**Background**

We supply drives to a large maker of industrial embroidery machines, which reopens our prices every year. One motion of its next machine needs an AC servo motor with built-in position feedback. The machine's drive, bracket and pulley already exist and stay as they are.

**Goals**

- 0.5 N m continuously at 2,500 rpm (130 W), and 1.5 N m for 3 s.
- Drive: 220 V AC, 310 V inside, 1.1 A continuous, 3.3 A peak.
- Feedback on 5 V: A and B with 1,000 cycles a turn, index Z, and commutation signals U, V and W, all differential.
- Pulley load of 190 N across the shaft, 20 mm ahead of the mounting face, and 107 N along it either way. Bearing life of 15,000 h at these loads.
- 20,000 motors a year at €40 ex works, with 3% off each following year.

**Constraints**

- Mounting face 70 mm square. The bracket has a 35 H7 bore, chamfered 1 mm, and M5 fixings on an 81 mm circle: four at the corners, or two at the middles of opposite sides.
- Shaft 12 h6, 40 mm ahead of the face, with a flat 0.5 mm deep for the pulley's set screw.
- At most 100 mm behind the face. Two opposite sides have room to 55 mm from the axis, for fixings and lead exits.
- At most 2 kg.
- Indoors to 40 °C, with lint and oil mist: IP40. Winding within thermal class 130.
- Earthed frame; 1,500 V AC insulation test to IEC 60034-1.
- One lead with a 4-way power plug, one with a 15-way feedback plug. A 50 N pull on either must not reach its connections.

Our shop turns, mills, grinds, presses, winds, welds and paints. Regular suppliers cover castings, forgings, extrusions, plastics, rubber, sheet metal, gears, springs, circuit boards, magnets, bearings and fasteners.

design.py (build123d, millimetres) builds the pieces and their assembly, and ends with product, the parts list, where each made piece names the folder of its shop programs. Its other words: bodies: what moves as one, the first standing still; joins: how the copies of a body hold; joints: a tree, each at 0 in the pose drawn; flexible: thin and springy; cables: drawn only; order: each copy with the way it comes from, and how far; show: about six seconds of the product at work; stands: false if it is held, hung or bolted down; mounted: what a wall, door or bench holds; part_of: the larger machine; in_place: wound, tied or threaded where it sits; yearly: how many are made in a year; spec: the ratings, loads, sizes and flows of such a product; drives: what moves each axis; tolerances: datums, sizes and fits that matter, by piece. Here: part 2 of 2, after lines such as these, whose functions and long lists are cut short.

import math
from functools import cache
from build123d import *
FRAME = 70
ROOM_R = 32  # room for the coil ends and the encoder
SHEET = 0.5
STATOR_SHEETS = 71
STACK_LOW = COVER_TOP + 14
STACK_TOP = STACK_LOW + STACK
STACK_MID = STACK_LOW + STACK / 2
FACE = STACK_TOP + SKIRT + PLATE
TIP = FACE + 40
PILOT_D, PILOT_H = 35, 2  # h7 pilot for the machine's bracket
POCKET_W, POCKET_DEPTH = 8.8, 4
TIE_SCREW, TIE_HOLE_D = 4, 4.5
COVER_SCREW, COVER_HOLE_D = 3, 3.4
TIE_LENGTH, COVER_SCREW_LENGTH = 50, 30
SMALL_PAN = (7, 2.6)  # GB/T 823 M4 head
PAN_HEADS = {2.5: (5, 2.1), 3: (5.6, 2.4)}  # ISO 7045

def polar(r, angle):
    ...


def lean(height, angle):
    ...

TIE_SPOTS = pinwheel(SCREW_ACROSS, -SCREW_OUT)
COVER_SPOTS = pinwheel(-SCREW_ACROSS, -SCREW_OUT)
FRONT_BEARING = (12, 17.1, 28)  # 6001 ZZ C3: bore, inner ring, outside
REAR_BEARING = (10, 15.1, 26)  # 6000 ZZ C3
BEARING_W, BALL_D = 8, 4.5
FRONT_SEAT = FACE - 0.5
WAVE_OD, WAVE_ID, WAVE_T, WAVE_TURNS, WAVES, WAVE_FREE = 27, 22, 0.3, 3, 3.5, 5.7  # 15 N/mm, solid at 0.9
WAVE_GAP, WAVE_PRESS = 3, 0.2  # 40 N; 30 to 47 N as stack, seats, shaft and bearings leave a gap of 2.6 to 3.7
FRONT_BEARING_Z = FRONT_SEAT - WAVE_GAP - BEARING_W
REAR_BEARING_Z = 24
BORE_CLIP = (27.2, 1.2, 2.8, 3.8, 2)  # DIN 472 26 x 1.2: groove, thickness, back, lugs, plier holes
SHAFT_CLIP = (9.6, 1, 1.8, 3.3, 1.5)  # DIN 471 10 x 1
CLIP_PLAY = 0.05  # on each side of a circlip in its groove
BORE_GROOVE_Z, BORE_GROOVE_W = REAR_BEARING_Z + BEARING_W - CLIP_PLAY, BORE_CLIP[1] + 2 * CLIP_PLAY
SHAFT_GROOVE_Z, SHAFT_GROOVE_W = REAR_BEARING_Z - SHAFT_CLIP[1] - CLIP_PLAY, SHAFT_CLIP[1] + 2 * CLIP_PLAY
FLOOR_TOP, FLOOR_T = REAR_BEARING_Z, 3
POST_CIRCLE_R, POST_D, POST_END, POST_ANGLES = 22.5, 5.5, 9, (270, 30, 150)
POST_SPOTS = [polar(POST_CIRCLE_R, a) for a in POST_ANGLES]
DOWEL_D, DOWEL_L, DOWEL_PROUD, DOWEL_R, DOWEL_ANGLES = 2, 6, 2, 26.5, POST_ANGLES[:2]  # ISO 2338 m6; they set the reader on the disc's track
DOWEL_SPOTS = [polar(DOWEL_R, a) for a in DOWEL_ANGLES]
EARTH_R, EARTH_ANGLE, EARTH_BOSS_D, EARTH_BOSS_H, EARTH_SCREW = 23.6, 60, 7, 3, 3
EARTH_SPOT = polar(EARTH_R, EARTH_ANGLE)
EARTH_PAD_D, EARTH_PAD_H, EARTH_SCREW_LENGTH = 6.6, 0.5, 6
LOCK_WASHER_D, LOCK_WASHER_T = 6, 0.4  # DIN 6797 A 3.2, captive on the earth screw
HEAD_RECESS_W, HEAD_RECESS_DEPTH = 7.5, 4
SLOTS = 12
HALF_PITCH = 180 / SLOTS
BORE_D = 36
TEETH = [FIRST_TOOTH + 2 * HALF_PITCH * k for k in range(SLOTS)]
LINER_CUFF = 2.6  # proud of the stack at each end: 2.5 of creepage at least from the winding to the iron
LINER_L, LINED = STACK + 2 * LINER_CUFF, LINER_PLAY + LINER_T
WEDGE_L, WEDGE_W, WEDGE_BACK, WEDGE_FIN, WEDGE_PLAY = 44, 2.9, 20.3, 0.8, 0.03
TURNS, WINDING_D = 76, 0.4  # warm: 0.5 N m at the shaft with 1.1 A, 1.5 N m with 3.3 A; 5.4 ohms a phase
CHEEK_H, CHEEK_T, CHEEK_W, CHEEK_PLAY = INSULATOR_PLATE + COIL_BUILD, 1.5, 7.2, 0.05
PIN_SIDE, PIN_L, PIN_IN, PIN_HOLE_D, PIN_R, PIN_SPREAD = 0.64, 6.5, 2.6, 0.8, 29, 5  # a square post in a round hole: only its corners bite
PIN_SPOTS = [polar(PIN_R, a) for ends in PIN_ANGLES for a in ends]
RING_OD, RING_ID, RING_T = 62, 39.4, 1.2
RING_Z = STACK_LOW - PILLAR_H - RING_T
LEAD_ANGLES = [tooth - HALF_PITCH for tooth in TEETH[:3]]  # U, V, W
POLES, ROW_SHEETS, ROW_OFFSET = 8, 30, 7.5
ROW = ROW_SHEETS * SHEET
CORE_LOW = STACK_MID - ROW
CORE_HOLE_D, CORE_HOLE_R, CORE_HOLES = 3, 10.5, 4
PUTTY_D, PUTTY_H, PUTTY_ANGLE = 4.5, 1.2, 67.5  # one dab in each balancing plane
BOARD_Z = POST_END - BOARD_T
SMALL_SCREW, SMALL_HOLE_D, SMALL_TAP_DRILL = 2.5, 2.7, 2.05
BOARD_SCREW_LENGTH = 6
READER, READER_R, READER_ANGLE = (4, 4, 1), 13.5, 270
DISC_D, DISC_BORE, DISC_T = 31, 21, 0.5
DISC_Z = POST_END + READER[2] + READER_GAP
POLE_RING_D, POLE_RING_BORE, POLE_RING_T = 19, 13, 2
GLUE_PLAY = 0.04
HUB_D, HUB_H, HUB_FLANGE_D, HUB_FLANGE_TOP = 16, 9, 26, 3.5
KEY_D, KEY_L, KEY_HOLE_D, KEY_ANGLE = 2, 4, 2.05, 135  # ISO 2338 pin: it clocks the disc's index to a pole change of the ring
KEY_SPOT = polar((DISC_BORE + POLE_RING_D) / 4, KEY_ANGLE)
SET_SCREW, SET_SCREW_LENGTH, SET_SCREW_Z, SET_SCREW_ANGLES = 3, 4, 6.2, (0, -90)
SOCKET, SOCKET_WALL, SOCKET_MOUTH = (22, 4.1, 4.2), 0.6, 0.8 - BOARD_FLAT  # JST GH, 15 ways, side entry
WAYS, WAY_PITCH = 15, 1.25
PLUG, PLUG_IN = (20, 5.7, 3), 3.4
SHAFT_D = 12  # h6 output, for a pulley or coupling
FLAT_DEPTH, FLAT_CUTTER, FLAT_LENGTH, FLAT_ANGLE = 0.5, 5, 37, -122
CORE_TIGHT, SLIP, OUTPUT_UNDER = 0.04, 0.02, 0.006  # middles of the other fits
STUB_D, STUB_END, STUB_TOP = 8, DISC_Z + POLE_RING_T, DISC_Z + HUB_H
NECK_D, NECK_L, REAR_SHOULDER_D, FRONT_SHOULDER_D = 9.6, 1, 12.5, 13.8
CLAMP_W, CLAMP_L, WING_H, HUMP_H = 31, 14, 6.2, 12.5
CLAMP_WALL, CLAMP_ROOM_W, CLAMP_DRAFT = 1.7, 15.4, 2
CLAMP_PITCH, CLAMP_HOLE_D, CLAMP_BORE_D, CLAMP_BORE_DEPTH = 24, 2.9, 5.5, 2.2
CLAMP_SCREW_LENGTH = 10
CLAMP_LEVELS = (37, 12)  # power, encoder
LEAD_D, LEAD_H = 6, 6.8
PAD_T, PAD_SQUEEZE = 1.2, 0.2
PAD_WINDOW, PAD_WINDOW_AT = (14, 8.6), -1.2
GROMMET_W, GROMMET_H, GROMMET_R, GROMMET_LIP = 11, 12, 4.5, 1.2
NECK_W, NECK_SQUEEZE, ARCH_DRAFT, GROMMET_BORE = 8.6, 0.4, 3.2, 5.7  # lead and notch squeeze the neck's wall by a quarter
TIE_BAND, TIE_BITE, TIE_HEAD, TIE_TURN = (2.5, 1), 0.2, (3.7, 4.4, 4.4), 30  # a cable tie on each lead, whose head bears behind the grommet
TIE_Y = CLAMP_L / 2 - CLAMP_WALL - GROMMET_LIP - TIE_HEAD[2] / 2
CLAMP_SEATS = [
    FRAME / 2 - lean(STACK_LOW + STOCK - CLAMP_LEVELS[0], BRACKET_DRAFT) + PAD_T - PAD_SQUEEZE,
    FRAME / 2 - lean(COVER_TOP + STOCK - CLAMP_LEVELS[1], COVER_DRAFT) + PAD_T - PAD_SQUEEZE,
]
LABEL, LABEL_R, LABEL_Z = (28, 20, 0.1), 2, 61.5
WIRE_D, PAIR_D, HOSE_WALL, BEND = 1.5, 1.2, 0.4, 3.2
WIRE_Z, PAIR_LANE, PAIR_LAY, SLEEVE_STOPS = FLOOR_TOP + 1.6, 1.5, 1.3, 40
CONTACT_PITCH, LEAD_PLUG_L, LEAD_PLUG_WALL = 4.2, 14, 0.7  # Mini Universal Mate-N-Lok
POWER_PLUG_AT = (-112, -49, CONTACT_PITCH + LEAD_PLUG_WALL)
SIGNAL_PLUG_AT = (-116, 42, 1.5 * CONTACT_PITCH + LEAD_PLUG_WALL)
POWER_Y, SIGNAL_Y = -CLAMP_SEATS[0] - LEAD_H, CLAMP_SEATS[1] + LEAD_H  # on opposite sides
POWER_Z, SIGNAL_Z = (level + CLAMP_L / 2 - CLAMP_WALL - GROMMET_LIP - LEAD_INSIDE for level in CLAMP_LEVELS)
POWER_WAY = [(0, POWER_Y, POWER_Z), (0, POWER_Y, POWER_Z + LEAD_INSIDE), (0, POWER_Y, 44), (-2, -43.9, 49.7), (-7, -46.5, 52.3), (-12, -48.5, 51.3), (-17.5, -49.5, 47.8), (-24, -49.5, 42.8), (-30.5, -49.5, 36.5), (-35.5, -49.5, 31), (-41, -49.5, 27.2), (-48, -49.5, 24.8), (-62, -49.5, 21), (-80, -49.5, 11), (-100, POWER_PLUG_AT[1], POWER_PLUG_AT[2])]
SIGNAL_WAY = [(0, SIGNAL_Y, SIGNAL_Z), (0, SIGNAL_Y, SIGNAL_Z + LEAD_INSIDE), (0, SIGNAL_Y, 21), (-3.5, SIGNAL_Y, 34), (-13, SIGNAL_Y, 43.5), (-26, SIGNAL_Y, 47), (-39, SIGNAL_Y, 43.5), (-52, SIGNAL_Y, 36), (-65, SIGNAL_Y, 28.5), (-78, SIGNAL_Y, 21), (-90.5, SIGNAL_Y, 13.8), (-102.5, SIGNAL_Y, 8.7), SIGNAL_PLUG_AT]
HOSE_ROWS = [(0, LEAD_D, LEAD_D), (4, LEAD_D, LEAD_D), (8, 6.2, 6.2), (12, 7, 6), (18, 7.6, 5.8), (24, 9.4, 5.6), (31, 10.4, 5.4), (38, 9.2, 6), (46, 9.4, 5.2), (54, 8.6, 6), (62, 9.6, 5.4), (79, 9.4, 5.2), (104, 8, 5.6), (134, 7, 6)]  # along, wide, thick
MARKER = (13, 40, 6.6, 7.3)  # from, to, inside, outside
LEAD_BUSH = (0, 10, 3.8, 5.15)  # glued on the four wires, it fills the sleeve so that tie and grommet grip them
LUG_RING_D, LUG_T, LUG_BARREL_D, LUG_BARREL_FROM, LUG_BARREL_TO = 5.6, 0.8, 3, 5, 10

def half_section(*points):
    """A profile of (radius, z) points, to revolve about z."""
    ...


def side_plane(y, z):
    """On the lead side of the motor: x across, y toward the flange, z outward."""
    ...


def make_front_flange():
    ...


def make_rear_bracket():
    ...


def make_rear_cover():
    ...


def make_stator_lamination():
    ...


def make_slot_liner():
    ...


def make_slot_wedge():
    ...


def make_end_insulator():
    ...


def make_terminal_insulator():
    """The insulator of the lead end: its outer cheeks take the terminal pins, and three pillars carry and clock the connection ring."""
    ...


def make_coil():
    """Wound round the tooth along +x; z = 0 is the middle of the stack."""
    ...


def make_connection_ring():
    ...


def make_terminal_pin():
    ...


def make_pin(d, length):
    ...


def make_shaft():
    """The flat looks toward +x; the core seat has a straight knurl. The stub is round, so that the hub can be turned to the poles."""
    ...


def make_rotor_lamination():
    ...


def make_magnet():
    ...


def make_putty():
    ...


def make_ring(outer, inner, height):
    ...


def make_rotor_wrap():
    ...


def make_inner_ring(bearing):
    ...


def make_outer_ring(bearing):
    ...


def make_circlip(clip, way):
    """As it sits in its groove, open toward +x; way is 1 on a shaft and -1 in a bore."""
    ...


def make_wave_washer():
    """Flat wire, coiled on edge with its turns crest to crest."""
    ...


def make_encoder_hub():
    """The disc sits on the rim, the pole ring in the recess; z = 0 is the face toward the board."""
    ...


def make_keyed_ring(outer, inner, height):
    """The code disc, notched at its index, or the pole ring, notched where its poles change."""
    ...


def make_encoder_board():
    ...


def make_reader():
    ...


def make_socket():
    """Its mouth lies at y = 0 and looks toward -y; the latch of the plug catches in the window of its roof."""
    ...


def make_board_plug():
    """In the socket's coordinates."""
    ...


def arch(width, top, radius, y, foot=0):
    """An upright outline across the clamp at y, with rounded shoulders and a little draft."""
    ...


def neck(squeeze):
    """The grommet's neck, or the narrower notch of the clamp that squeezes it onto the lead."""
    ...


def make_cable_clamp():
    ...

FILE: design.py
@cache
def make_grommet():
    """A pad under the clamp with an upright bush; drawn unsqueezed."""
    end = CLAMP_L / 2
    inside = end - CLAMP_WALL - 0.3
    with BuildPart() as grommet:
        with BuildSketch():
            RectangleRounded(CLAMP_W, CLAMP_L, 0.5)
            with Locations((0, PAD_WINDOW_AT)):
                RectangleRounded(*PAD_WINDOW, 2, mode=Mode.SUBTRACT)
            with GridLocations(CLAMP_PITCH, 0, 2, 1):
                Circle(CLAMP_HOLE_D / 2, mode=Mode.SUBTRACT)
        extrude(amount=-PAD_T)
        extrude(arch(GROMMET_W, GROMMET_H, GROMMET_R, end + GROMMET_LIP, -PAD_T), GROMMET_LIP)
        extrude(neck(0), end - inside)
        extrude(arch(GROMMET_W - 0.6, HUMP_H - CLAMP_WALL, GROMMET_R, inside), GROMMET_LIP - 0.3)
        with BuildSketch(Plane.XZ.offset(-end - GROMMET_LIP)):
            with Locations((0, LEAD_H)):
                Circle(GROMMET_BORE / 2)
        extrude(amount=CLAMP_WALL + 2 * GROMMET_LIP, mode=Mode.SUBTRACT)
    return grommet.part


def make_cable_tie():
    """Round a lead along z, with its tail cut off; drawn as far into the lead as it bites."""
    bore = LEAD_D - 2 * TIE_BITE
    with BuildPart() as tie:
        with Locations((0, 0, -TIE_BAND[0] / 2)):
            add(make_ring(bore + 2 * TIE_BAND[1], bore, TIE_BAND[0]))
        with Locations((LEAD_D / 2 + 0.05, 0, 0)):
            Box(*TIE_HEAD, align=(Align.MIN, Align.CENTER, Align.CENTER))
    return tie.part


def curve(points, start, end):
    return Edge.make_spline([Vector(p) for p in points], tangents=[Vector(start), Vector(end)], scale=False)


POWER_PATH = curve(POWER_WAY, (0, 0, 1), (-1, 0, 0))
SIGNAL_PATH = curve(SIGNAL_WAY, (0, 0, 1), (-1, 0, 0))


def station(path, along):
    """The plane across a lead, so far along it; its x lies square to the motor's y."""
    at, way = path.position_at(along / path.length), path.tangent_at(along / path.length)
    return Plane(at, x_dir=Vector(0, 1, 0).cross(way), z_dir=way)


def hose_size(along):
    (a, *first), (b, *second) = next(pair for pair in zip(HOSE_ROWS, HOSE_ROWS[1:]) if along <= pair[1][0])
    blend = (1 - math.cos(math.pi * (along - a) / (b - a))) / 2
    return [u + (v - u) * blend for u, v in zip(first, second)]


def make_power_sleeve():
    """A 6 mm sleeve, round in the grommet and flattened where it hangs loose."""
    count = 60
    with BuildPart() as sleeve:
        for wall, mode in ((0, Mode.ADD), (HOSE_WALL, Mode.SUBTRACT)):
            for k in range(count + 1):
                along = POWER_PATH.length * k / count
                wide, thick = hose_size(along)
                past = wall * ((k == count) - (k == 0))
                with BuildSketch(station(POWER_PATH, along).offset(past)):
                    Ellipse(wide / 2 - wall, thick / 2 - wall - 0.01)
            loft(mode=mode)
    return sleeve.part


def tube_on(path, start, end, inner, outer):
    with BuildPart() as tube:
        with BuildSketch(station(path, start)):
            Circle(outer / 2)
            Circle(inner / 2, mode=Mode.SUBTRACT)
        sweep(path=path.trim(start / path.length, end / path.length))
    return tube.part


def make_marker():
    return tube_on(SIGNAL_PATH, *MARKER)


def make_lead_bush():
    return tube_on(POWER_PATH, *LEAD_BUSH)


def make_lead_plug(columns, rows):
    """The wires enter at z = 0; keyed silos and a latch face the drive."""
    wide, high = (n * CONTACT_PITCH + 2 * LEAD_PLUG_WALL for n in (columns, rows))
    with BuildPart() as plug:
        Box(wide, high, LEAD_PLUG_L, align=(Align.CENTER, Align.CENTER, Align.MIN))
        with BuildSketch(Plane.XY.offset(LEAD_PLUG_L)) as silos:
            with GridLocations(CONTACT_PITCH, CONTACT_PITCH, columns, rows):
                RectangleRounded(3.6, 3.6, 0.6)
                Circle(1.2, mode=Mode.SUBTRACT)
            with Locations((-(columns - 1) * CONTACT_PITCH / 2 - 1.9, -(rows - 1) * CONTACT_PITCH / 2)):
                Rectangle(1, 1)
        extrude(amount=9)
        with BuildSketch(Plane((0, high / 2, 0), x_dir=(0, 1, 0), z_dir=(1, 0, 0))):
            Polygon((0, 6), (1.2, 6), (1.2, 1), (2.4, 1), (2.4, 20), (0.4, 18), (1.2, 18), (1.2, 9), (0, 9), align=None)
        extrude(amount=2, both=True)
    return plug.part


def make_earth_lug():
    """The barrel points toward -y."""
    with BuildPart() as lug:
        with BuildSketch():
            Circle(LUG_RING_D / 2)
            Rectangle(LUG_BARREL_D - 0.6, LUG_BARREL_FROM + 1, align=(Align.CENTER, Align.MAX))
            Circle(EARTH_SCREW / 2 + 0.1, mode=Mode.SUBTRACT)
        extrude(amount=LUG_T)
        with BuildSketch(Plane.XZ.offset(LUG_BARREL_FROM)):
            with Locations((0, LUG_BARREL_D / 2 - 0.1)):
                Circle(LUG_BARREL_D / 2)
        extrude(amount=LUG_BARREL_TO - LUG_BARREL_FROM)
    return lug.part


def make_label():
    with BuildPart() as label:
        with BuildSketch():
            RectangleRounded(*LABEL[:2], LABEL_R)
        extrude(amount=LABEL[2])
    return label.part


# ---- Screws


def make_pan_screw(d, length, head):
    r, high, point = head[0] / 2, head[1], 0.12 * d
    with BuildPart() as screw:
        with BuildSketch(Plane.XZ):
            with BuildLine():
                Polyline((0.58 * r, high), (0, high), (0, -length), (d / 2 - point, -length), (d / 2, point - length), (d / 2, 0), (r, 0), (r, 0.4 * high))
                TangentArc((r, 0.4 * high), (0.58 * r, high), tangent=(0, 1))
            make_face()
        revolve(axis=Axis.Z)
        for plane in (Plane.XZ, Plane.YZ):
            with BuildSketch(plane):
                Polygon((-0.55 * r, high), (-0.15 * r, 0.3 * high), (0.15 * r, 0.3 * high), (0.55 * r, high), align=None)
            extrude(amount=0.11 * d, both=True, mode=Mode.SUBTRACT)
    return screw.part


def make_earth_screw():
    with BuildPart() as screw:
        with BuildSketch():
            Circle(LOCK_WASHER_D / 2)
            with PolarLocations(LOCK_WASHER_D / 2, 6):
                Rectangle(1.4, 1.4, mode=Mode.SUBTRACT)
        extrude(amount=LOCK_WASHER_T)
        with Locations((0, 0, LOCK_WASHER_T)):
            add(make_pan_screw(EARTH_SCREW, EARTH_SCREW_LENGTH, PAN_HEADS[EARTH_SCREW]))
    return screw.part


def make_set_screw():
    r = SET_SCREW / 2
    with BuildPart() as screw:
        revolve(half_section((0, 0), (0, -SET_SCREW_LENGTH), (r - 0.35, -SET_SCREW_LENGTH), (r, 0.35 - SET_SCREW_LENGTH), (r, 0)), Axis.Z)
        with BuildSketch():
            RegularPolygon(r / 2, 6, major_radius=False)
        extrude(amount=-1.2, mode=Mode.SUBTRACT)
    return screw.part


# ---- Where the pieces stand

FLIP = Rot(180, 0, 0)
ROTOR = Rot(0, 0, FLAT_ANGLE)
HALF_TURN = Rot(0, 0, 180)  # cover and encoder look away from the power lead
HUB = ROTOR * HALF_TURN * Pos(0, 0, DISC_Z)  # its set screws lie between the posts
CLAMPS = [turn * side_plane(-seat, level).location for turn, seat, level in zip((Location(), HALF_TURN), CLAMP_SEATS, CLAMP_LEVELS)]
SOCKET_AT = HALF_TURN * Pos(0, SOCKET_MOUTH, POST_END)
LUG_Z = FLOOR_TOP + EARTH_PAD_H
LUG_AT = Pos(*EARTH_SPOT, LUG_Z) * Rot(0, 0, EARTH_ANGLE + 180)
MAGNET_PLACES = [(row, row * ROW_OFFSET + 360 / POLES * k) for row in range(2) for k in range(POLES)]


def plug_place(at):
    return Plane(at, x_dir=(0, -1, 0), z_dir=(-1, 0, 0)).location


if __name__ == "__main__":
    stator_lamination, rotor_lamination, liner = make_stator_lamination(), make_rotor_lamination(), make_slot_liner()
    coil, wedge, magnet, set_screw = make_coil(), make_slot_wedge(), make_magnet(), make_set_screw()
    terminal_pin, dowel, cable_tie = make_terminal_pin(), make_pin(DOWEL_D, DOWEL_L), make_cable_tie()
    tie_screw = make_pan_screw(TIE_SCREW, TIE_LENGTH, SMALL_PAN)
    cover_screw = make_pan_screw(COVER_SCREW, COVER_SCREW_LENGTH, PAN_HEADS[COVER_SCREW])
    clamp_screw = make_pan_screw(SMALL_SCREW, CLAMP_SCREW_LENGTH, PAN_HEADS[SMALL_SCREW])
    board_screw = make_pan_screw(SMALL_SCREW, BOARD_SCREW_LENGTH, PAN_HEADS[SMALL_SCREW])
    assembly = Compound(children=[
        Location() * make_rear_bracket(),  # Rear bracket-1
        Location() * make_front_flange(),  # Front flange-1
        HALF_TURN * make_rear_cover(),  # Rear cover-1
        *[Pos(0, 0, STACK_LOW + k * SHEET) * stator_lamination for k in range(STATOR_SHEETS)],  # Stator lamination
        *[Pos(0, 0, STACK_LOW - LINER_CUFF) * Rot(0, 0, a + HALF_PITCH) * liner for a in TEETH],  # Slot liner
        *[Pos(0, 0, STACK_MID - WEDGE_L / 2) * Rot(0, 0, a + HALF_PITCH) * wedge for a in TEETH],  # Slot wedge
        Pos(0, 0, STACK_TOP) * make_end_insulator(),  # End insulator-1
        Pos(0, 0, STACK_LOW) * FLIP * make_terminal_insulator(),  # Terminal insulator-1
        *[Pos(x, y, STACK_LOW - CHEEK_H + PIN_IN) * FLIP * terminal_pin for x, y in PIN_SPOTS],  # Terminal pin
        *[Pos(0, 0, STACK_MID) * Rot(0, 0, a) * coil for a in TEETH],  # Stator coil
        Pos(0, 0, RING_Z) * make_connection_ring(),  # Connection ring-1
        ROTOR * make_shaft(),  # Shaft-1
        *[ROTOR * Pos(0, 0, CORE_LOW + k * SHEET) * Rot(0, 0, k // ROW_SHEETS * ROW_OFFSET) * rotor_lamination for k in range(2 * ROW_SHEETS)],  # Rotor lamination
        *[ROTOR * Pos(0, 0, CORE_LOW + row * ROW) * Rot(0, 0, a) * magnet for row, a in MAGNET_PLACES],  # Rotor magnet
        Pos(0, 0, CORE_LOW) * make_rotor_wrap(),  # Rotor wrap-1
        ROTOR * Pos(*polar(CORE_HOLE_R, PUTTY_ANGLE), CORE_LOW) * FLIP * make_putty(),  # Balancing putty-1
        ROTOR * Pos(*polar(CORE_HOLE_R, PUTTY_ANGLE), CORE_LOW + 2 * ROW) * make_putty(),  # Balancing putty-2
        Pos(0, 0, FRONT_BEARING_Z) * make_inner_ring(FRONT_BEARING),  # Front bearing inner ring-1
        Pos(0, 0, FRONT_BEARING_Z) * make_outer_ring(FRONT_BEARING),  # Front bearing outer ring-1
        Pos(0, 0, REAR_BEARING_Z) * make_inner_ring(REAR_BEARING),  # Rear bearing inner ring-1
        Pos(0, 0, REAR_BEARING_Z) * make_outer_ring(REAR_BEARING),  # Rear bearing outer ring-1
        Pos(0, 0, BORE_GROOVE_Z + 2 * CLIP_PLAY) * make_circlip(BORE_CLIP, -1),  # Bearing circlip-1
        ROTOR * Pos(0, 0, SHAFT_GROOVE_Z) * make_circlip(SHAFT_CLIP, 1),  # Shaft circlip-1
        Pos(0, 0, FRONT_SEAT - WAVE_GAP - WAVE_PRESS) * make_wave_washer(),  # Wave washer-1
        *[Pos(x, y, FACE - POCKET_DEPTH) * tie_screw for x, y in TIE_SPOTS],  # Tie screw
        HUB * make_encoder_hub(),  # Encoder hub-1
        HUB * Pos(*KEY_SPOT, 0) * make_pin(KEY_D, KEY_L),  # Index pin-1
        HUB * make_keyed_ring(DISC_D, DISC_BORE, DISC_T),  # Encoder disc-1
        HUB * make_keyed_ring(POLE_RING_D, POLE_RING_BORE, POLE_RING_T),  # Commutation magnet-1
        *[HUB * Rot(0, 0, a) * Pos((STUB_D - SLIP) / 2 + SET_SCREW_LENGTH, 0, SET_SCREW_Z) * Rot(0, 90, 0) * set_screw for a in SET_SCREW_ANGLES],  # Hub set screw, thread lock
        *[Pos(x, y, POST_END - DOWEL_PROUD) * dowel for x, y in DOWEL_SPOTS],  # Board dowel
        Pos(0, 0, BOARD_Z) * make_encoder_board(),  # Encoder board-1
        Pos(*polar(READER_R, READER_ANGLE), POST_END) * make_reader(),  # Encoder reader-1
        SOCKET_AT * make_socket(),  # Encoder socket-1
        SOCKET_AT * make_board_plug(),  # Board plug-1
        *[Pos(x, y, BOARD_Z) * FLIP * board_screw for x, y in POST_SPOTS],  # Board screw, thread lock
        LUG_AT * make_earth_lug(),  # Earth lug-1
        Pos(*EARTH_SPOT, LUG_Z + LUG_T) * make_earth_screw(),  # Earth screw-1
        *[Pos(x, y, HEAD_RECESS_DEPTH) * FLIP * cover_screw for x, y in COVER_SPOTS],  # Cover screw, thread lock
        *[place * make_grommet() for place in CLAMPS],  # Grommet
        *[place * make_cable_clamp() for place in CLAMPS],  # Cable clamp
        *[place * Pos(side * CLAMP_PITCH / 2, 0, WING_H - CLAMP_BORE_DEPTH) * clamp_screw for place in CLAMPS for side in (-1, 1)],  # Clamp screw, thread lock
        Location() * make_power_sleeve(),  # Power lead sleeve-1
        Location() * make_lead_bush(),  # Lead bush-1
        *[place * Pos(0, TIE_Y, LEAD_H) * Rot(-90, 0, TIE_TURN) * cable_tie for place in CLAMPS],  # Cable tie
        Location() * make_marker(),  # Cable marker-1
        plug_place(POWER_PLUG_AT) * make_lead_plug(2, 2),  # Power plug-1
        plug_place(SIGNAL_PLUG_AT) * make_lead_plug(5, 3),  # Encoder plug-1
        side_plane(-FRAME / 2, LABEL_Z).location * make_label(),  # Rating label-1
    ])


# ---- Wiring
# Motor rail: the host's servo drive, 220 V AC (310 V bus), 1.1 A rated and 3.3 A peak. U, V and W run in 0.5 mm2 FEP wire (600 V, 6 A)
#   from the power plug to the connection ring, which links four coils a phase in star through their terminal pins.
#   The earth wire ends on a screw of its own; it runs the long way round the bearing boss, so that it is the last to come taut.
# Encoder rail: the same drive, 5 V DC, 0.2 A. Seven twisted pairs (5 V and ground, A, B, Z, U, V, W) and the shield's drain wire
#   run from the encoder plug to the board's socket; the board feeds the optical reader and the three Hall latches.
# There is no brake and no fan. Fuses and the stop button belong to the host machine, and cut the drive's supply.


def stop(at, way):
    return ["stator", list(at), list(way)]


def run(corners, d):
    """Straight runs from corner to corner, with bends of BEND diameters' radius."""
    corners = [Vector(corner) for corner in corners]
    ways = [(b - a).normalized() for a, b in zip(corners, corners[1:])]
    stops = [stop(corners[0], ways[0])]
    for corner, before, after in zip(corners[1:], ways, ways[1:]):
        setback = lean(BEND * d, before.get_angle(after) / 2)
        if setback < 0.3:
            stops.append(stop(corner, after))
            continue
        inward = (after - before).normalized() * (math.hypot(setback, BEND * d) - BEND * d)
        stops += [stop(corner - before * setback, before), stop(corner + inward, (before + after).normalized()), stop(corner + after * setback, after)]
    return stops + [stop(corners[-1], ways[-1])]


def power_wire(across, beside, lane, inside):
    """From its terminal through the bracket's notch, the grommet and the sleeve to its contact in the plug."""
    level = POWER_Z - BEND * WIRE_D - 0.02
    stops = run([*inside, (lane, -RING_OD / 2, level), (across, POWER_Y + beside, level), (across, POWER_Y + beside, POWER_Z)], WIRE_D)
    for k in range(1, SLEEVE_STOPS + 1):
        plane = station(POWER_PATH, POWER_PATH.length * k / SLEEVE_STOPS)
        stops.append(stop(plane.from_local_coords((across, beside)), plane.z_dir))
    contact = plug_place(POWER_PLUG_AT) * Pos(math.copysign(CONTACT_PITCH / 2, -beside), math.copysign(CONTACT_PITCH / 2, across), 0)
    return stops + [stop(contact.position, (-1, 0, 0))]


def on_floor(*spots):
    return [(*polar(r, angle), WIRE_Z) for r, angle in spots]


def from_pad(phase, *spots):
    pad = PIN_R, LEAD_ANGLES[phase]
    return [(*polar(*pad), RING_Z), *on_floor(pad, *spots)]


def signal_pair(k):
    """From its contacts in the board plug through the cover's window into the jacket of the encoder lead."""
    contact, lane, level = (min(2 * k + 0.5, WAYS - 1) - WAYS // 2) * WAY_PITCH, (k - 3.5) * PAIR_LANE, POST_END + SOCKET_WALL + PLUG[2] / 2
    back, across, beside = SOCKET_MOUTH + PLUG_IN - PLUG[1], (k // 2 - 1.5) * PAIR_LAY, -SIGNAL_Y + PAIR_LAY / 2 * (1 if k in (0, 2, 5, 7) else -1)
    low = SIGNAL_Z - BEND * PAIR_D - 0.02
    way = [(contact, back, level), (contact, back - 1.5, level), (lane, -FRAME / 2 + 1, low), (across, beside, low), (across, beside, SIGNAL_Z)]
    return run([(-x, -y, z) for x, y, z in way], PAIR_D)  # half a turn, like the cover


LAY = WIRE_D / 2 + 0.05
LUG_WAY = [(LUG_AT * Pos(0, -LUG_BARREL_TO - past, LUG_BARREL_D / 2 - 0.1)).position for past in (0, 3)]
cables = [
    {"d": WIRE_D, "finish": "red plastic", "through": power_wire(LAY, LAY, 3 * LAY, from_pad(0, (24, -84.3)))},
    {"d": WIRE_D, "finish": "yellow plastic", "through": power_wire(LAY, -LAY, LAY, from_pad(1, (23.6, -62), (22.4, -88)))},
    {"d": WIRE_D, "finish": "blue plastic", "through": power_wire(-LAY, -LAY, -LAY, from_pad(2, (21.6, -35), (21.4, -64), (20.8, -92.2)))},
    {"d": WIRE_D, "finish": "green plastic", "through": power_wire(-LAY, LAY, -3 * LAY, [*LUG_WAY, *on_floor(*[(27, a) for a in range(115, 241, 25)], (23, -96))])},
    {"d": LEAD_D, "finish": "black rubber", "through": [stop(SIGNAL_PATH @ (k / SLEEVE_STOPS), SIGNAL_PATH % (k / SLEEVE_STOPS)) for k in range(SLEEVE_STOPS + 1)]},
    *[{"d": PAIR_D, "finish": f"{colour} plastic", "through": signal_pair(k)} for k, colour in enumerate(("red", "blue", "green", "yellow", "brown", "grey", "white", "black"))],
]


def copies(piece, count):
    return [f"{piece}-{k + 1}" for k in range(count)]


def put(names, way, travel):
    return {"put": names if isinstance(names, list) else [names], "from": list(way), "travel": travel}


def screw(name, d, pitch, length, grams):
    return {"bought": name, "material": "bolt steel 23MnB4", "finish": "zinc steel", "grams": grams, "threads": [{"male": True, "d": d, "pitch": pitch, "from": [0, 0, 0], "to": [0, 0, -length]}]}


def outward(angle):
    return (*polar(1, angle), 0)


UP, DOWN, FRONT, BACK = (0, 0, 1), (0, 0, -1), (0, -1, 0), (0, 1, 0)
STATOR, CORE = copies("Stator lamination", STATOR_SHEETS), copies("Rotor lamination", 2 * ROW_SHEETS)
COILS, MAGNETS = copies("Stator coil", SLOTS), copies("Rotor magnet", 2 * POLES)
LINERS, WEDGES, PINS, DOWELS = copies("Slot liner", SLOTS), copies("Slot wedge", SLOTS), copies("Terminal pin", 2 * SLOTS), copies("Board dowel", 2)

product = {
    "name": "AC servo motor, frame 70, 220 V 130 W",
    "yearly": 20000,
    "part_of": "industrial embroidery machine",
    "pieces": {
        "Front flange": {"folder": "front_flange", "material": "aluminium A380", "finish": "black paint"},
        "Rear bracket": {"folder": "rear_bracket", "material": "aluminium A380", "finish": "black paint"},
        "Rear cover": {"folder": "rear_cover", "material": "aluminium A380", "finish": "black paint"},
        # only the outside of the welded stack is painted; the sheets' faces keep their insulating coat
        "Stator lamination": {"folder": "stator_lamination", "material": "electrical steel M400-50A", "finish": "black paint"},
        "Slot liner": {"folder": "slot_liner", "material": "PET", "finish": "white plastic", "flexible": True},
        "End insulator": {"folder": "end_insulator", "material": "PBT-GF30 V0", "finish": "black plastic"},
        "Terminal insulator": {"folder": "terminal_insulator", "material": "PBT-GF30 V0", "finish": "black plastic"},
        "Terminal pin": {"bought": f"tinned square terminal pin {PIN_SIDE} x {PIN_SIDE} x {PIN_L}, 600 V 5 A", "material": "phosphor bronze", "finish": "tin", "grams": 0.02},
        "Slot wedge": {"folder": "slot_wedge", "material": "PBT-GF30 V0", "finish": "white plastic"},
        # the wire is bought, and needle-wound in place
        "Stator coil": {"bought": f"enamelled copper winding wire {WINDING_D} mm, class F, {TURNS} turns", "material": "copper", "finish": "copper", "grams": 8.6},
        "Connection ring": {"folder": "connection_ring", "material": "FR4", "finish": "green plastic"},
        "Shaft": {"folder": "shaft", "material": "steel C45", "finish": "steel"},
        "Rotor lamination": {"folder": "rotor_lamination", "material": "electrical steel M400-50A", "finish": "steel"},
        # half of them have north outward and half south, set in turn; both kinds are one piece here
        "Rotor magnet": {"bought": "arc magnet NdFeB N38SH, R14.5 x 2.75 x 15, nickel plated", "material": "NdFeB", "finish": "nickel", "grams": 2.7},
        "Rotor wrap": {"bought": "glass banding tape with epoxy, 0.25 mm", "material": "glass fibre tape", "finish": "#c9b36a plastic", "grams": 1.5},
        "Balancing putty": {"bought": "epoxy balancing putty", "material": "epoxy", "finish": "blue plastic", "grams": 0.04},
        "Front bearing inner ring": {"bought": "BEARING 6001 ZZ C3", "material": "bearing steel 100Cr6", "finish": "steel"},
        "Front bearing outer ring": {"bought": "BEARING 6001 ZZ C3", "material": "bearing steel 100Cr6", "finish": "steel"},
        "Rear bearing inner ring": {"bought": "BEARING 6000 ZZ C3", "material": "bearing steel 100Cr6", "finish": "steel"},
        "Rear bearing outer ring": {"bought": "BEARING 6000 ZZ C3", "material": "bearing steel 100Cr6", "finish": "steel"},
        "Bearing circlip": {"bought": "DIN 472 circlip for bores, 26 x 1.2", "material": "spring steel", "finish": "blackened steel", "grams": 1.6, "flexible": True},
        "Shaft circlip": {"bought": "DIN 471 circlip for shafts, 10 x 1", "material": "spring steel", "finish": "blackened steel", "grams": 0.34, "flexible": True},
        "Wave washer": {"bought": f"crest-to-crest wave spring washer for bearing 6001, {WAVE_OD} x {WAVE_ID} x {WAVE_T}, {WAVE_TURNS} turns, free height {WAVE_FREE}, 40 N at {WAVE_GAP} mm", "material": "spring steel", "finish": "blackened steel", "grams": 1.4, "flexible": True},
        "Tie screw": screw("GB/T 823 M4x50 small pan head screw, thread lock", TIE_SCREW, 0.7, TIE_LENGTH, 4.5),
        "Encoder hub": {"folder": "encoder_hub", "material": "aluminium 6061-T6", "finish": "aluminium", "threads": [{"male": False, "d": SET_SCREW, "pitch": 0.5, "from": [*polar(STUB_D / 2, a), SET_SCREW_Z], "to": [*polar(HUB_D / 2, a), SET_SCREW_Z]} for a in SET_SCREW_ANGLES]},
        "Encoder disc": {"bought": "reflective code disc 31 x 21 x 0.5, 1000 lines, index at its key notch", "material": "stainless steel 304", "finish": "chrome", "grams": 1.6},
        "Commutation magnet": {"bought": "bonded ring magnet 19 x 13 x 2, 8 poles, magnetised from its key notch", "material": "NdFeB", "finish": "dark grey plastic", "grams": 1.8},
        "Index pin": {"bought": f"ISO2338 {KEY_D}x{KEY_L}"},
        "Board dowel": {"bought": f"ISO2338 {DOWEL_D}x{DOWEL_L}"},
        "Hub set screw, thread lock": {"bought": "ISO4026 M3x4"},
        "Encoder board": {"folder": "encoder_board", "material": "FR4", "finish": "green plastic"},
        "Encoder reader": {"bought": "reflective optical encoder reader, 3 channels, 5 V 30 mA", "material": "epoxy", "finish": "black plastic", "grams": 0.1},
        "Encoder socket": {"bought": "JST GH socket SM15B-GHS-TB, 15 ways, 50 V 1 A", "material": "PA6-GF30", "finish": "white plastic", "grams": 0.6},
        "Board plug": {"bought": "JST GH plug GHR-15V-S, 15 ways, 50 V 1 A", "material": "PBT-GF30", "finish": "white plastic", "grams": 0.4},
        "Board screw, thread lock": {"bought": "ISO7045 M2.5x6"},
        "Earth lug": {"bought": "ring terminal M3 for 0.5 mm2 earth wire", "material": "copper", "finish": "tin", "grams": 0.5},
        "Earth screw": screw("pan head SEMS screw M3x6 with captive toothed lock washer", EARTH_SCREW, 0.5, EARTH_SCREW_LENGTH - LOCK_WASHER_T, 0.8),
        "Cover screw, thread lock": {"bought": "ISO7045 M3x30"},
        "Grommet": {"folder": "grommet", "material": "rubber NBR", "finish": "black rubber"},
        "Cable clamp": {"folder": "cable_clamp", "material": "PA6-GF30 V0", "finish": "black plastic"},
        "Clamp screw, thread lock": {"bought": "ISO7045 M2.5x10", "finish": "zinc steel"},
        "Power lead sleeve": {"bought": "soft PVC sleeving 6 mm, 600 V", "material": "PVC", "finish": "black plastic", "grams": 2, "flexible": True},
        "Lead bush": {"bought": "adhesive-lined heat-shrink tube 6/2, 10 long, 600 V", "material": "polyolefin", "finish": "black plastic", "grams": 0.1, "flexible": True},
        "Cable tie": {"bought": "cable tie 2.5 x 100, heat stabilised, 80 N", "material": "PA6", "finish": "white plastic", "grams": 0.15, "flexible": True},
        "Cable marker": {"bought": "PVC cable marker sleeve 6.6 mm", "material": "PVC", "finish": "white plastic", "grams": 0.3, "flexible": True},
        "Power plug": {"bought": "Mini Universal Mate-N-Lok plug, 4 ways, 600 V 9 A", "material": "PA6", "finish": "white plastic", "grams": 2.5},
        "Encoder plug": {"bought": "Mini Universal Mate-N-Lok plug, 15 ways", "material": "PA6", "finish": "white plastic", "grams": 7},
        "Rating label": {"bought": "self-adhesive polyester label 28 x 20", "material": "PET", "finish": "#c4c4c8 plastic", "grams": 0.1},
    },
    "bodies": {
        "stator": ["Rear bracket-1"],
        "rotor": ["Shaft-1", *CORE, *MAGNETS, "Rotor wrap-1", *copies("Balancing putty", 2), "Front bearing inner ring-1", "Rear bearing inner ring-1", "Shaft circlip-1", "Encoder hub-1", "Index pin-1", "Encoder disc-1", "Commutation magnet-1", *copies("Hub set screw, thread lock", 2)],
    },
    "joins": [
        *[[a, b, "weld"] for a, b in zip(STATOR, STATOR[1:])],  # four TIG seams down the corner notches
        *[[name, insulator, "tie"] for name in COILS for insulator in ("End insulator-1", "Terminal insulator-1")],
        *[[wedge, liner, "glue"] for wedge, liner in zip(WEDGES, LINERS)],  # by the varnish of the winding
        *[[name, "Terminal insulator-1", "press"] for name in PINS],
        *[[COILS[k // 2], name, "solder"] for k, name in enumerate(PINS)],
        *[[name, "Connection ring-1", "solder"] for name in PINS],
        *[[name, "Shaft-1", "press"] for name in CORE],
        *[[name, CORE[row * ROW_SHEETS + ROW_SHEETS // 2], "glue"] for name, (row, a) in zip(MAGNETS, MAGNET_PLACES)],
        *[["Rotor wrap-1", name, "glue"] for name in MAGNETS],
        ["Balancing putty-1", CORE[0], "glue"],
        ["Balancing putty-2", CORE[-1], "glue"],
        ["Front bearing inner ring-1", "Shaft-1", "press"],
        ["Rear bearing inner ring-1", "Shaft-1", "press"],
        ["Bearing circlip-1", "Rear bracket-1", "snap"],
        ["Shaft circlip-1", "Shaft-1", "snap"],
        *[[name, "Rear bracket-1", "press"] for name in DOWELS],
        ["Index pin-1", "Encoder hub-1", "glue"],
        ["Encoder disc-1", "Encoder hub-1", "glue"],
        ["Commutation magnet-1", "Encoder hub-1", "glue"],
        ["Encoder reader-1", "Encoder board-1", "solder"],
        ["Encoder socket-1", "Encoder board-1", "solder"],
        ["Board plug-1", "Encoder socket-1", "snap"],
        ["Power lead sleeve-1", "Grommet-1", "press"],  # tight in the rubber, which the clamp then squeezes
        ["Cable tie-1", "Power lead sleeve-1", "tie"],
        ["Rating label-1", STATOR[round((LABEL_Z - STACK_LOW) / SHEET)], "glue"],
    ],
    "joints": [{"name": "output shaft", "type": "hinge", "on": "stator", "moves": "rotor", "at": [0, 0, FACE], "axis": [0, 0, 1]}],

    "drives": [{"joint": "output shaft", "by": ["Stator coil-1", "Rotor magnet-1"], "rated": 0.5, "peak": 1.5, "speed": 2500 * 6, "brake": False}],
    "cables": cables,
    "order": [
        {"group": "stator", "steps": [
            {"put": [STATOR[0]]},
            *[put(name, UP, 10) for name in STATOR[1:]],  # a sheet more or less brings the stack within 0.25 of its height
            put(LINERS, UP, LINER_L + 5),
            put("Terminal insulator-1", DOWN, 10),
            put("End insulator-1", UP, 10),
            put(PINS, DOWN, 6),
            {"put": COILS, "in_place": "wound"},
            put(WEDGES, UP, WEDGE_L + 5),
            put("Connection ring-1", DOWN, 10),
        ]},
        {"group": "rotor", "steps": [
            {"put": ["Shaft-1"]},
            # each row is pressed on as one pack, lined up by pins through its holes
            *[put(name, UP, TIP - CORE_LOW + 2) for name in CORE],
            *[put(name, outward(FLAT_ANGLE + a), 10) for name, (row, a) in zip(MAGNETS, MAGNET_PLACES)],
            {"put": ["Rotor wrap-1"], "in_place": "wound"},
            put("Balancing putty-1", DOWN, 5),
            put("Balancing putty-2", UP, 5),
            put(["Front bearing inner ring-1", "Front bearing outer ring-1"], UP, TIP - FRONT_BEARING_Z + 2),
        ]},
        {"group": "code wheel", "steps": [{"put": ["Encoder hub-1"]}, put("Index pin-1", UP, 10), put("Commutation magnet-1", DOWN, 6), put("Encoder disc-1", DOWN, 6)]},
        {"group": "reader board", "steps": [{"put": ["Encoder board-1"]}, put(["Encoder reader-1", "Encoder socket-1"], UP, 6)]},
        {"put": ["Rear bracket-1"]},
        put(DOWELS, DOWN, 8),
        put(["Rear bearing inner ring-1", "Rear bearing outer ring-1"], UP, 20),
        put("Bearing circlip-1", UP, 12),
        put("Earth lug-1", UP, 20),
        put("Earth screw-1", UP, 25),
        put("@stator", UP, 20),
        # the rotor is pressed into the rear bearing, whose inner ring stands on an anvil through the bracket's floor
        put("@rotor", UP, 75),
        put("Shaft circlip-1", DOWN, 16),
        put("Wave washer-1", UP, 45),
        put("Front flange-1", UP, 55),
        put(copies("Tie screw", 4), UP, TIE_LENGTH + 8),
        put("@code wheel", DOWN, 15),
        # the set screws are tightened between the posts once the board is on, with the rotor locked by current and the hub turned to zero;
        # they then look toward -32 and -122 degrees, as the earth boss would leave the key only 0.1 at the 58 degrees drawn
        *[put(name, outward(FLAT_ANGLE + 180 + a), 6) for name, a in zip(copies("Hub set screw, thread lock", 2), SET_SCREW_ANGLES)],
        put("@reader board", DOWN, 10),
        put(copies("Board screw, thread lock", 3), DOWN, 10),
        put("Board plug-1", BACK, 8),
        put("Rear cover-1", DOWN, 25),
        put(copies("Cover screw, thread lock", 4), DOWN, COVER_SCREW_LENGTH + 6),
        # both leads come with their grommets on them; the cover slides along the encoder lead, which is tied only then
        put("Grommet-1", FRONT, 10),
        put("Grommet-2", BACK, 10),
        {"put": ["Lead bush-1"], "in_place": "threaded"},
        {"put": ["Power lead sleeve-1"], "in_place": "threaded"},
        {"put": copies("Cable tie", 2), "in_place": "tied"},
        put("Cable clamp-1", FRONT, 15),
        put("Cable clamp-2", BACK, 15),
        put(copies("Clamp screw, thread lock", 4)[:2], FRONT, 15),
        put(copies("Clamp screw, thread lock", 4)[2:], BACK, 15),
        put("Rating label-1", FRONT, 5),
        {"put": ["Cable marker-1"], "in_place": "threaded"},
        put(["Power plug-1", "Encoder plug-1"], (-1, 0, 0), 10),
    ],
    "show": [
        {"move": {"output shaft": 90}, "seconds": 0.7},
        {"move": {"output shaft": 180}, "seconds": 0.7},
        {"move": {"output shaft": -90}, "seconds": 1.1},
        {"move": {"output shaft": 990}, "seconds": 2.2, "steady": True},
        {"move": {"output shaft": 720}, "seconds": 1.3},
    ],
    "tolerances": {
        "Front flange": {"general": "ISO 2768-mK", "datums": [[0, ROOM_R + 1.2, STACK_TOP], [BORE_D / 2, 0, STACK_TOP - 0.5]], "features": [
            {"at": [FRONT_BEARING[2] / 2, 0, FRONT_BEARING_Z + 4], "size": "JS6", "position": 0.03, "ra": 0.8},
            {"at": [BORE_D / 2, 0, STACK_TOP - 0.5], "size": "js7"},
            {"at": [PILOT_D / 2, 0, FACE + 1], "size": "h7", "position": 0.06},
            {"at": [WAVE_OD / 2 - 1, 0, FRONT_SEAT], "place": 0.05},
        ]},
        "Rear bracket": {"general": "ISO 2768-mK", "datums": [[0, ROOM_R + 1.5, STACK_LOW], [BORE_D / 2, 0, STACK_LOW + 0.5]], "features": [
            {"at": [REAR_BEARING[2] / 2, 0, REAR_BEARING_Z + 4], "size": "JS6", "position": 0.03, "ra": 0.8},
            {"at": [BORE_D / 2, 0, STACK_LOW + 0.5], "size": "js7"},
            {"at": [REAR_BEARING[2] / 2 - 1, 0, REAR_BEARING_Z], "place": 0.02},
            {"at": [BORE_CLIP[0] / 2 - 0.3, 0, BORE_GROOVE_Z + BORE_GROOVE_W], "place": 0.02},
            *[{"at": [x + SMALL_SCREW * 0.8, y, POST_END], "place": 0.04} for x, y in POST_SPOTS],
            *[{"at": [x, y, POST_END + 2], "size": [-0.01, 0], "position": 0.06} for x, y in DOWEL_SPOTS],  # K7
        ]},
        "Encoder hub": {"general": "ISO 2768-mK", "datums": [[0, HUB_D / 2 - 2, HUB_H], [0, STUB_D / 2, HUB_H / 2]], "features": [
            {"at": [0, STUB_D / 2, HUB_H / 2], "size": "H7"},
            {"at": [0, (DISC_BORE - GLUE_PLAY) / 2, DISC_T / 2], "size": "js7", "position": 0.02},
            {"at": [0, HUB_FLANGE_D / 2 - 1, DISC_T], "place": 0.04},
        ]},
        "Shaft": {"general": "ISO 2768-mK", "datums": [[0, REAR_SHOULDER_D / 2 - 0.5, REAR_BEARING_Z + BEARING_W], [0, REAR_BEARING[0] / 2, REAR_BEARING_Z + 3]], "features": [
            {"at": [0, FRONT_SHOULDER_D / 2 - 0.4, FRONT_BEARING_Z], "place": 0.1},
            {"at": [0, SHAFT_CLIP[0] / 2 + 0.1, SHAFT_GROOVE_Z], "place": 0.03},
            {"at": [0, NECK_D / 2 - 0.4, STUB_TOP], "place": 0.03},
            {"at": [0, STUB_D / 2, STUB_TOP - 4], "size": "js6", "position": 0.02},
            {"at": [0, FRONT_BEARING[0] / 2, FRONT_BEARING_Z + 4], "size": "js5", "ra": 0.4},
            {"at": [0, REAR_BEARING[0] / 2, REAR_BEARING_Z + 3], "size": "js5", "ra": 0.4},
            {"at": [0, SHAFT_D / 2, TIP - 20], "size": "js6", "position": 0.03, "ra": 0.8},
        ]},
    },
    "stands": False,
    "mounted": ["Front flange-1"],
    "spec": {
        "grams": 1650,
        "volts": 220,
        "watts": 130,
        "rpm": 2500,
        "loads": [
            {"on": "Shaft-1", "newtons": 190, "way": [1, 0, 0], "at": [0, 0, (FACE + TIP) / 2]},
            {"on": "Shaft-1", "newtons": 107, "way": [0, 0, -1], "at": [0, 0, TIP]},
            {"on": "Shaft-1", "newtons": 107, "way": [0, 0, 1], "at": [0, 0, TIP]},
            {"joint": "output shaft", "newton_metres": 1.5},
        ],
    },
}
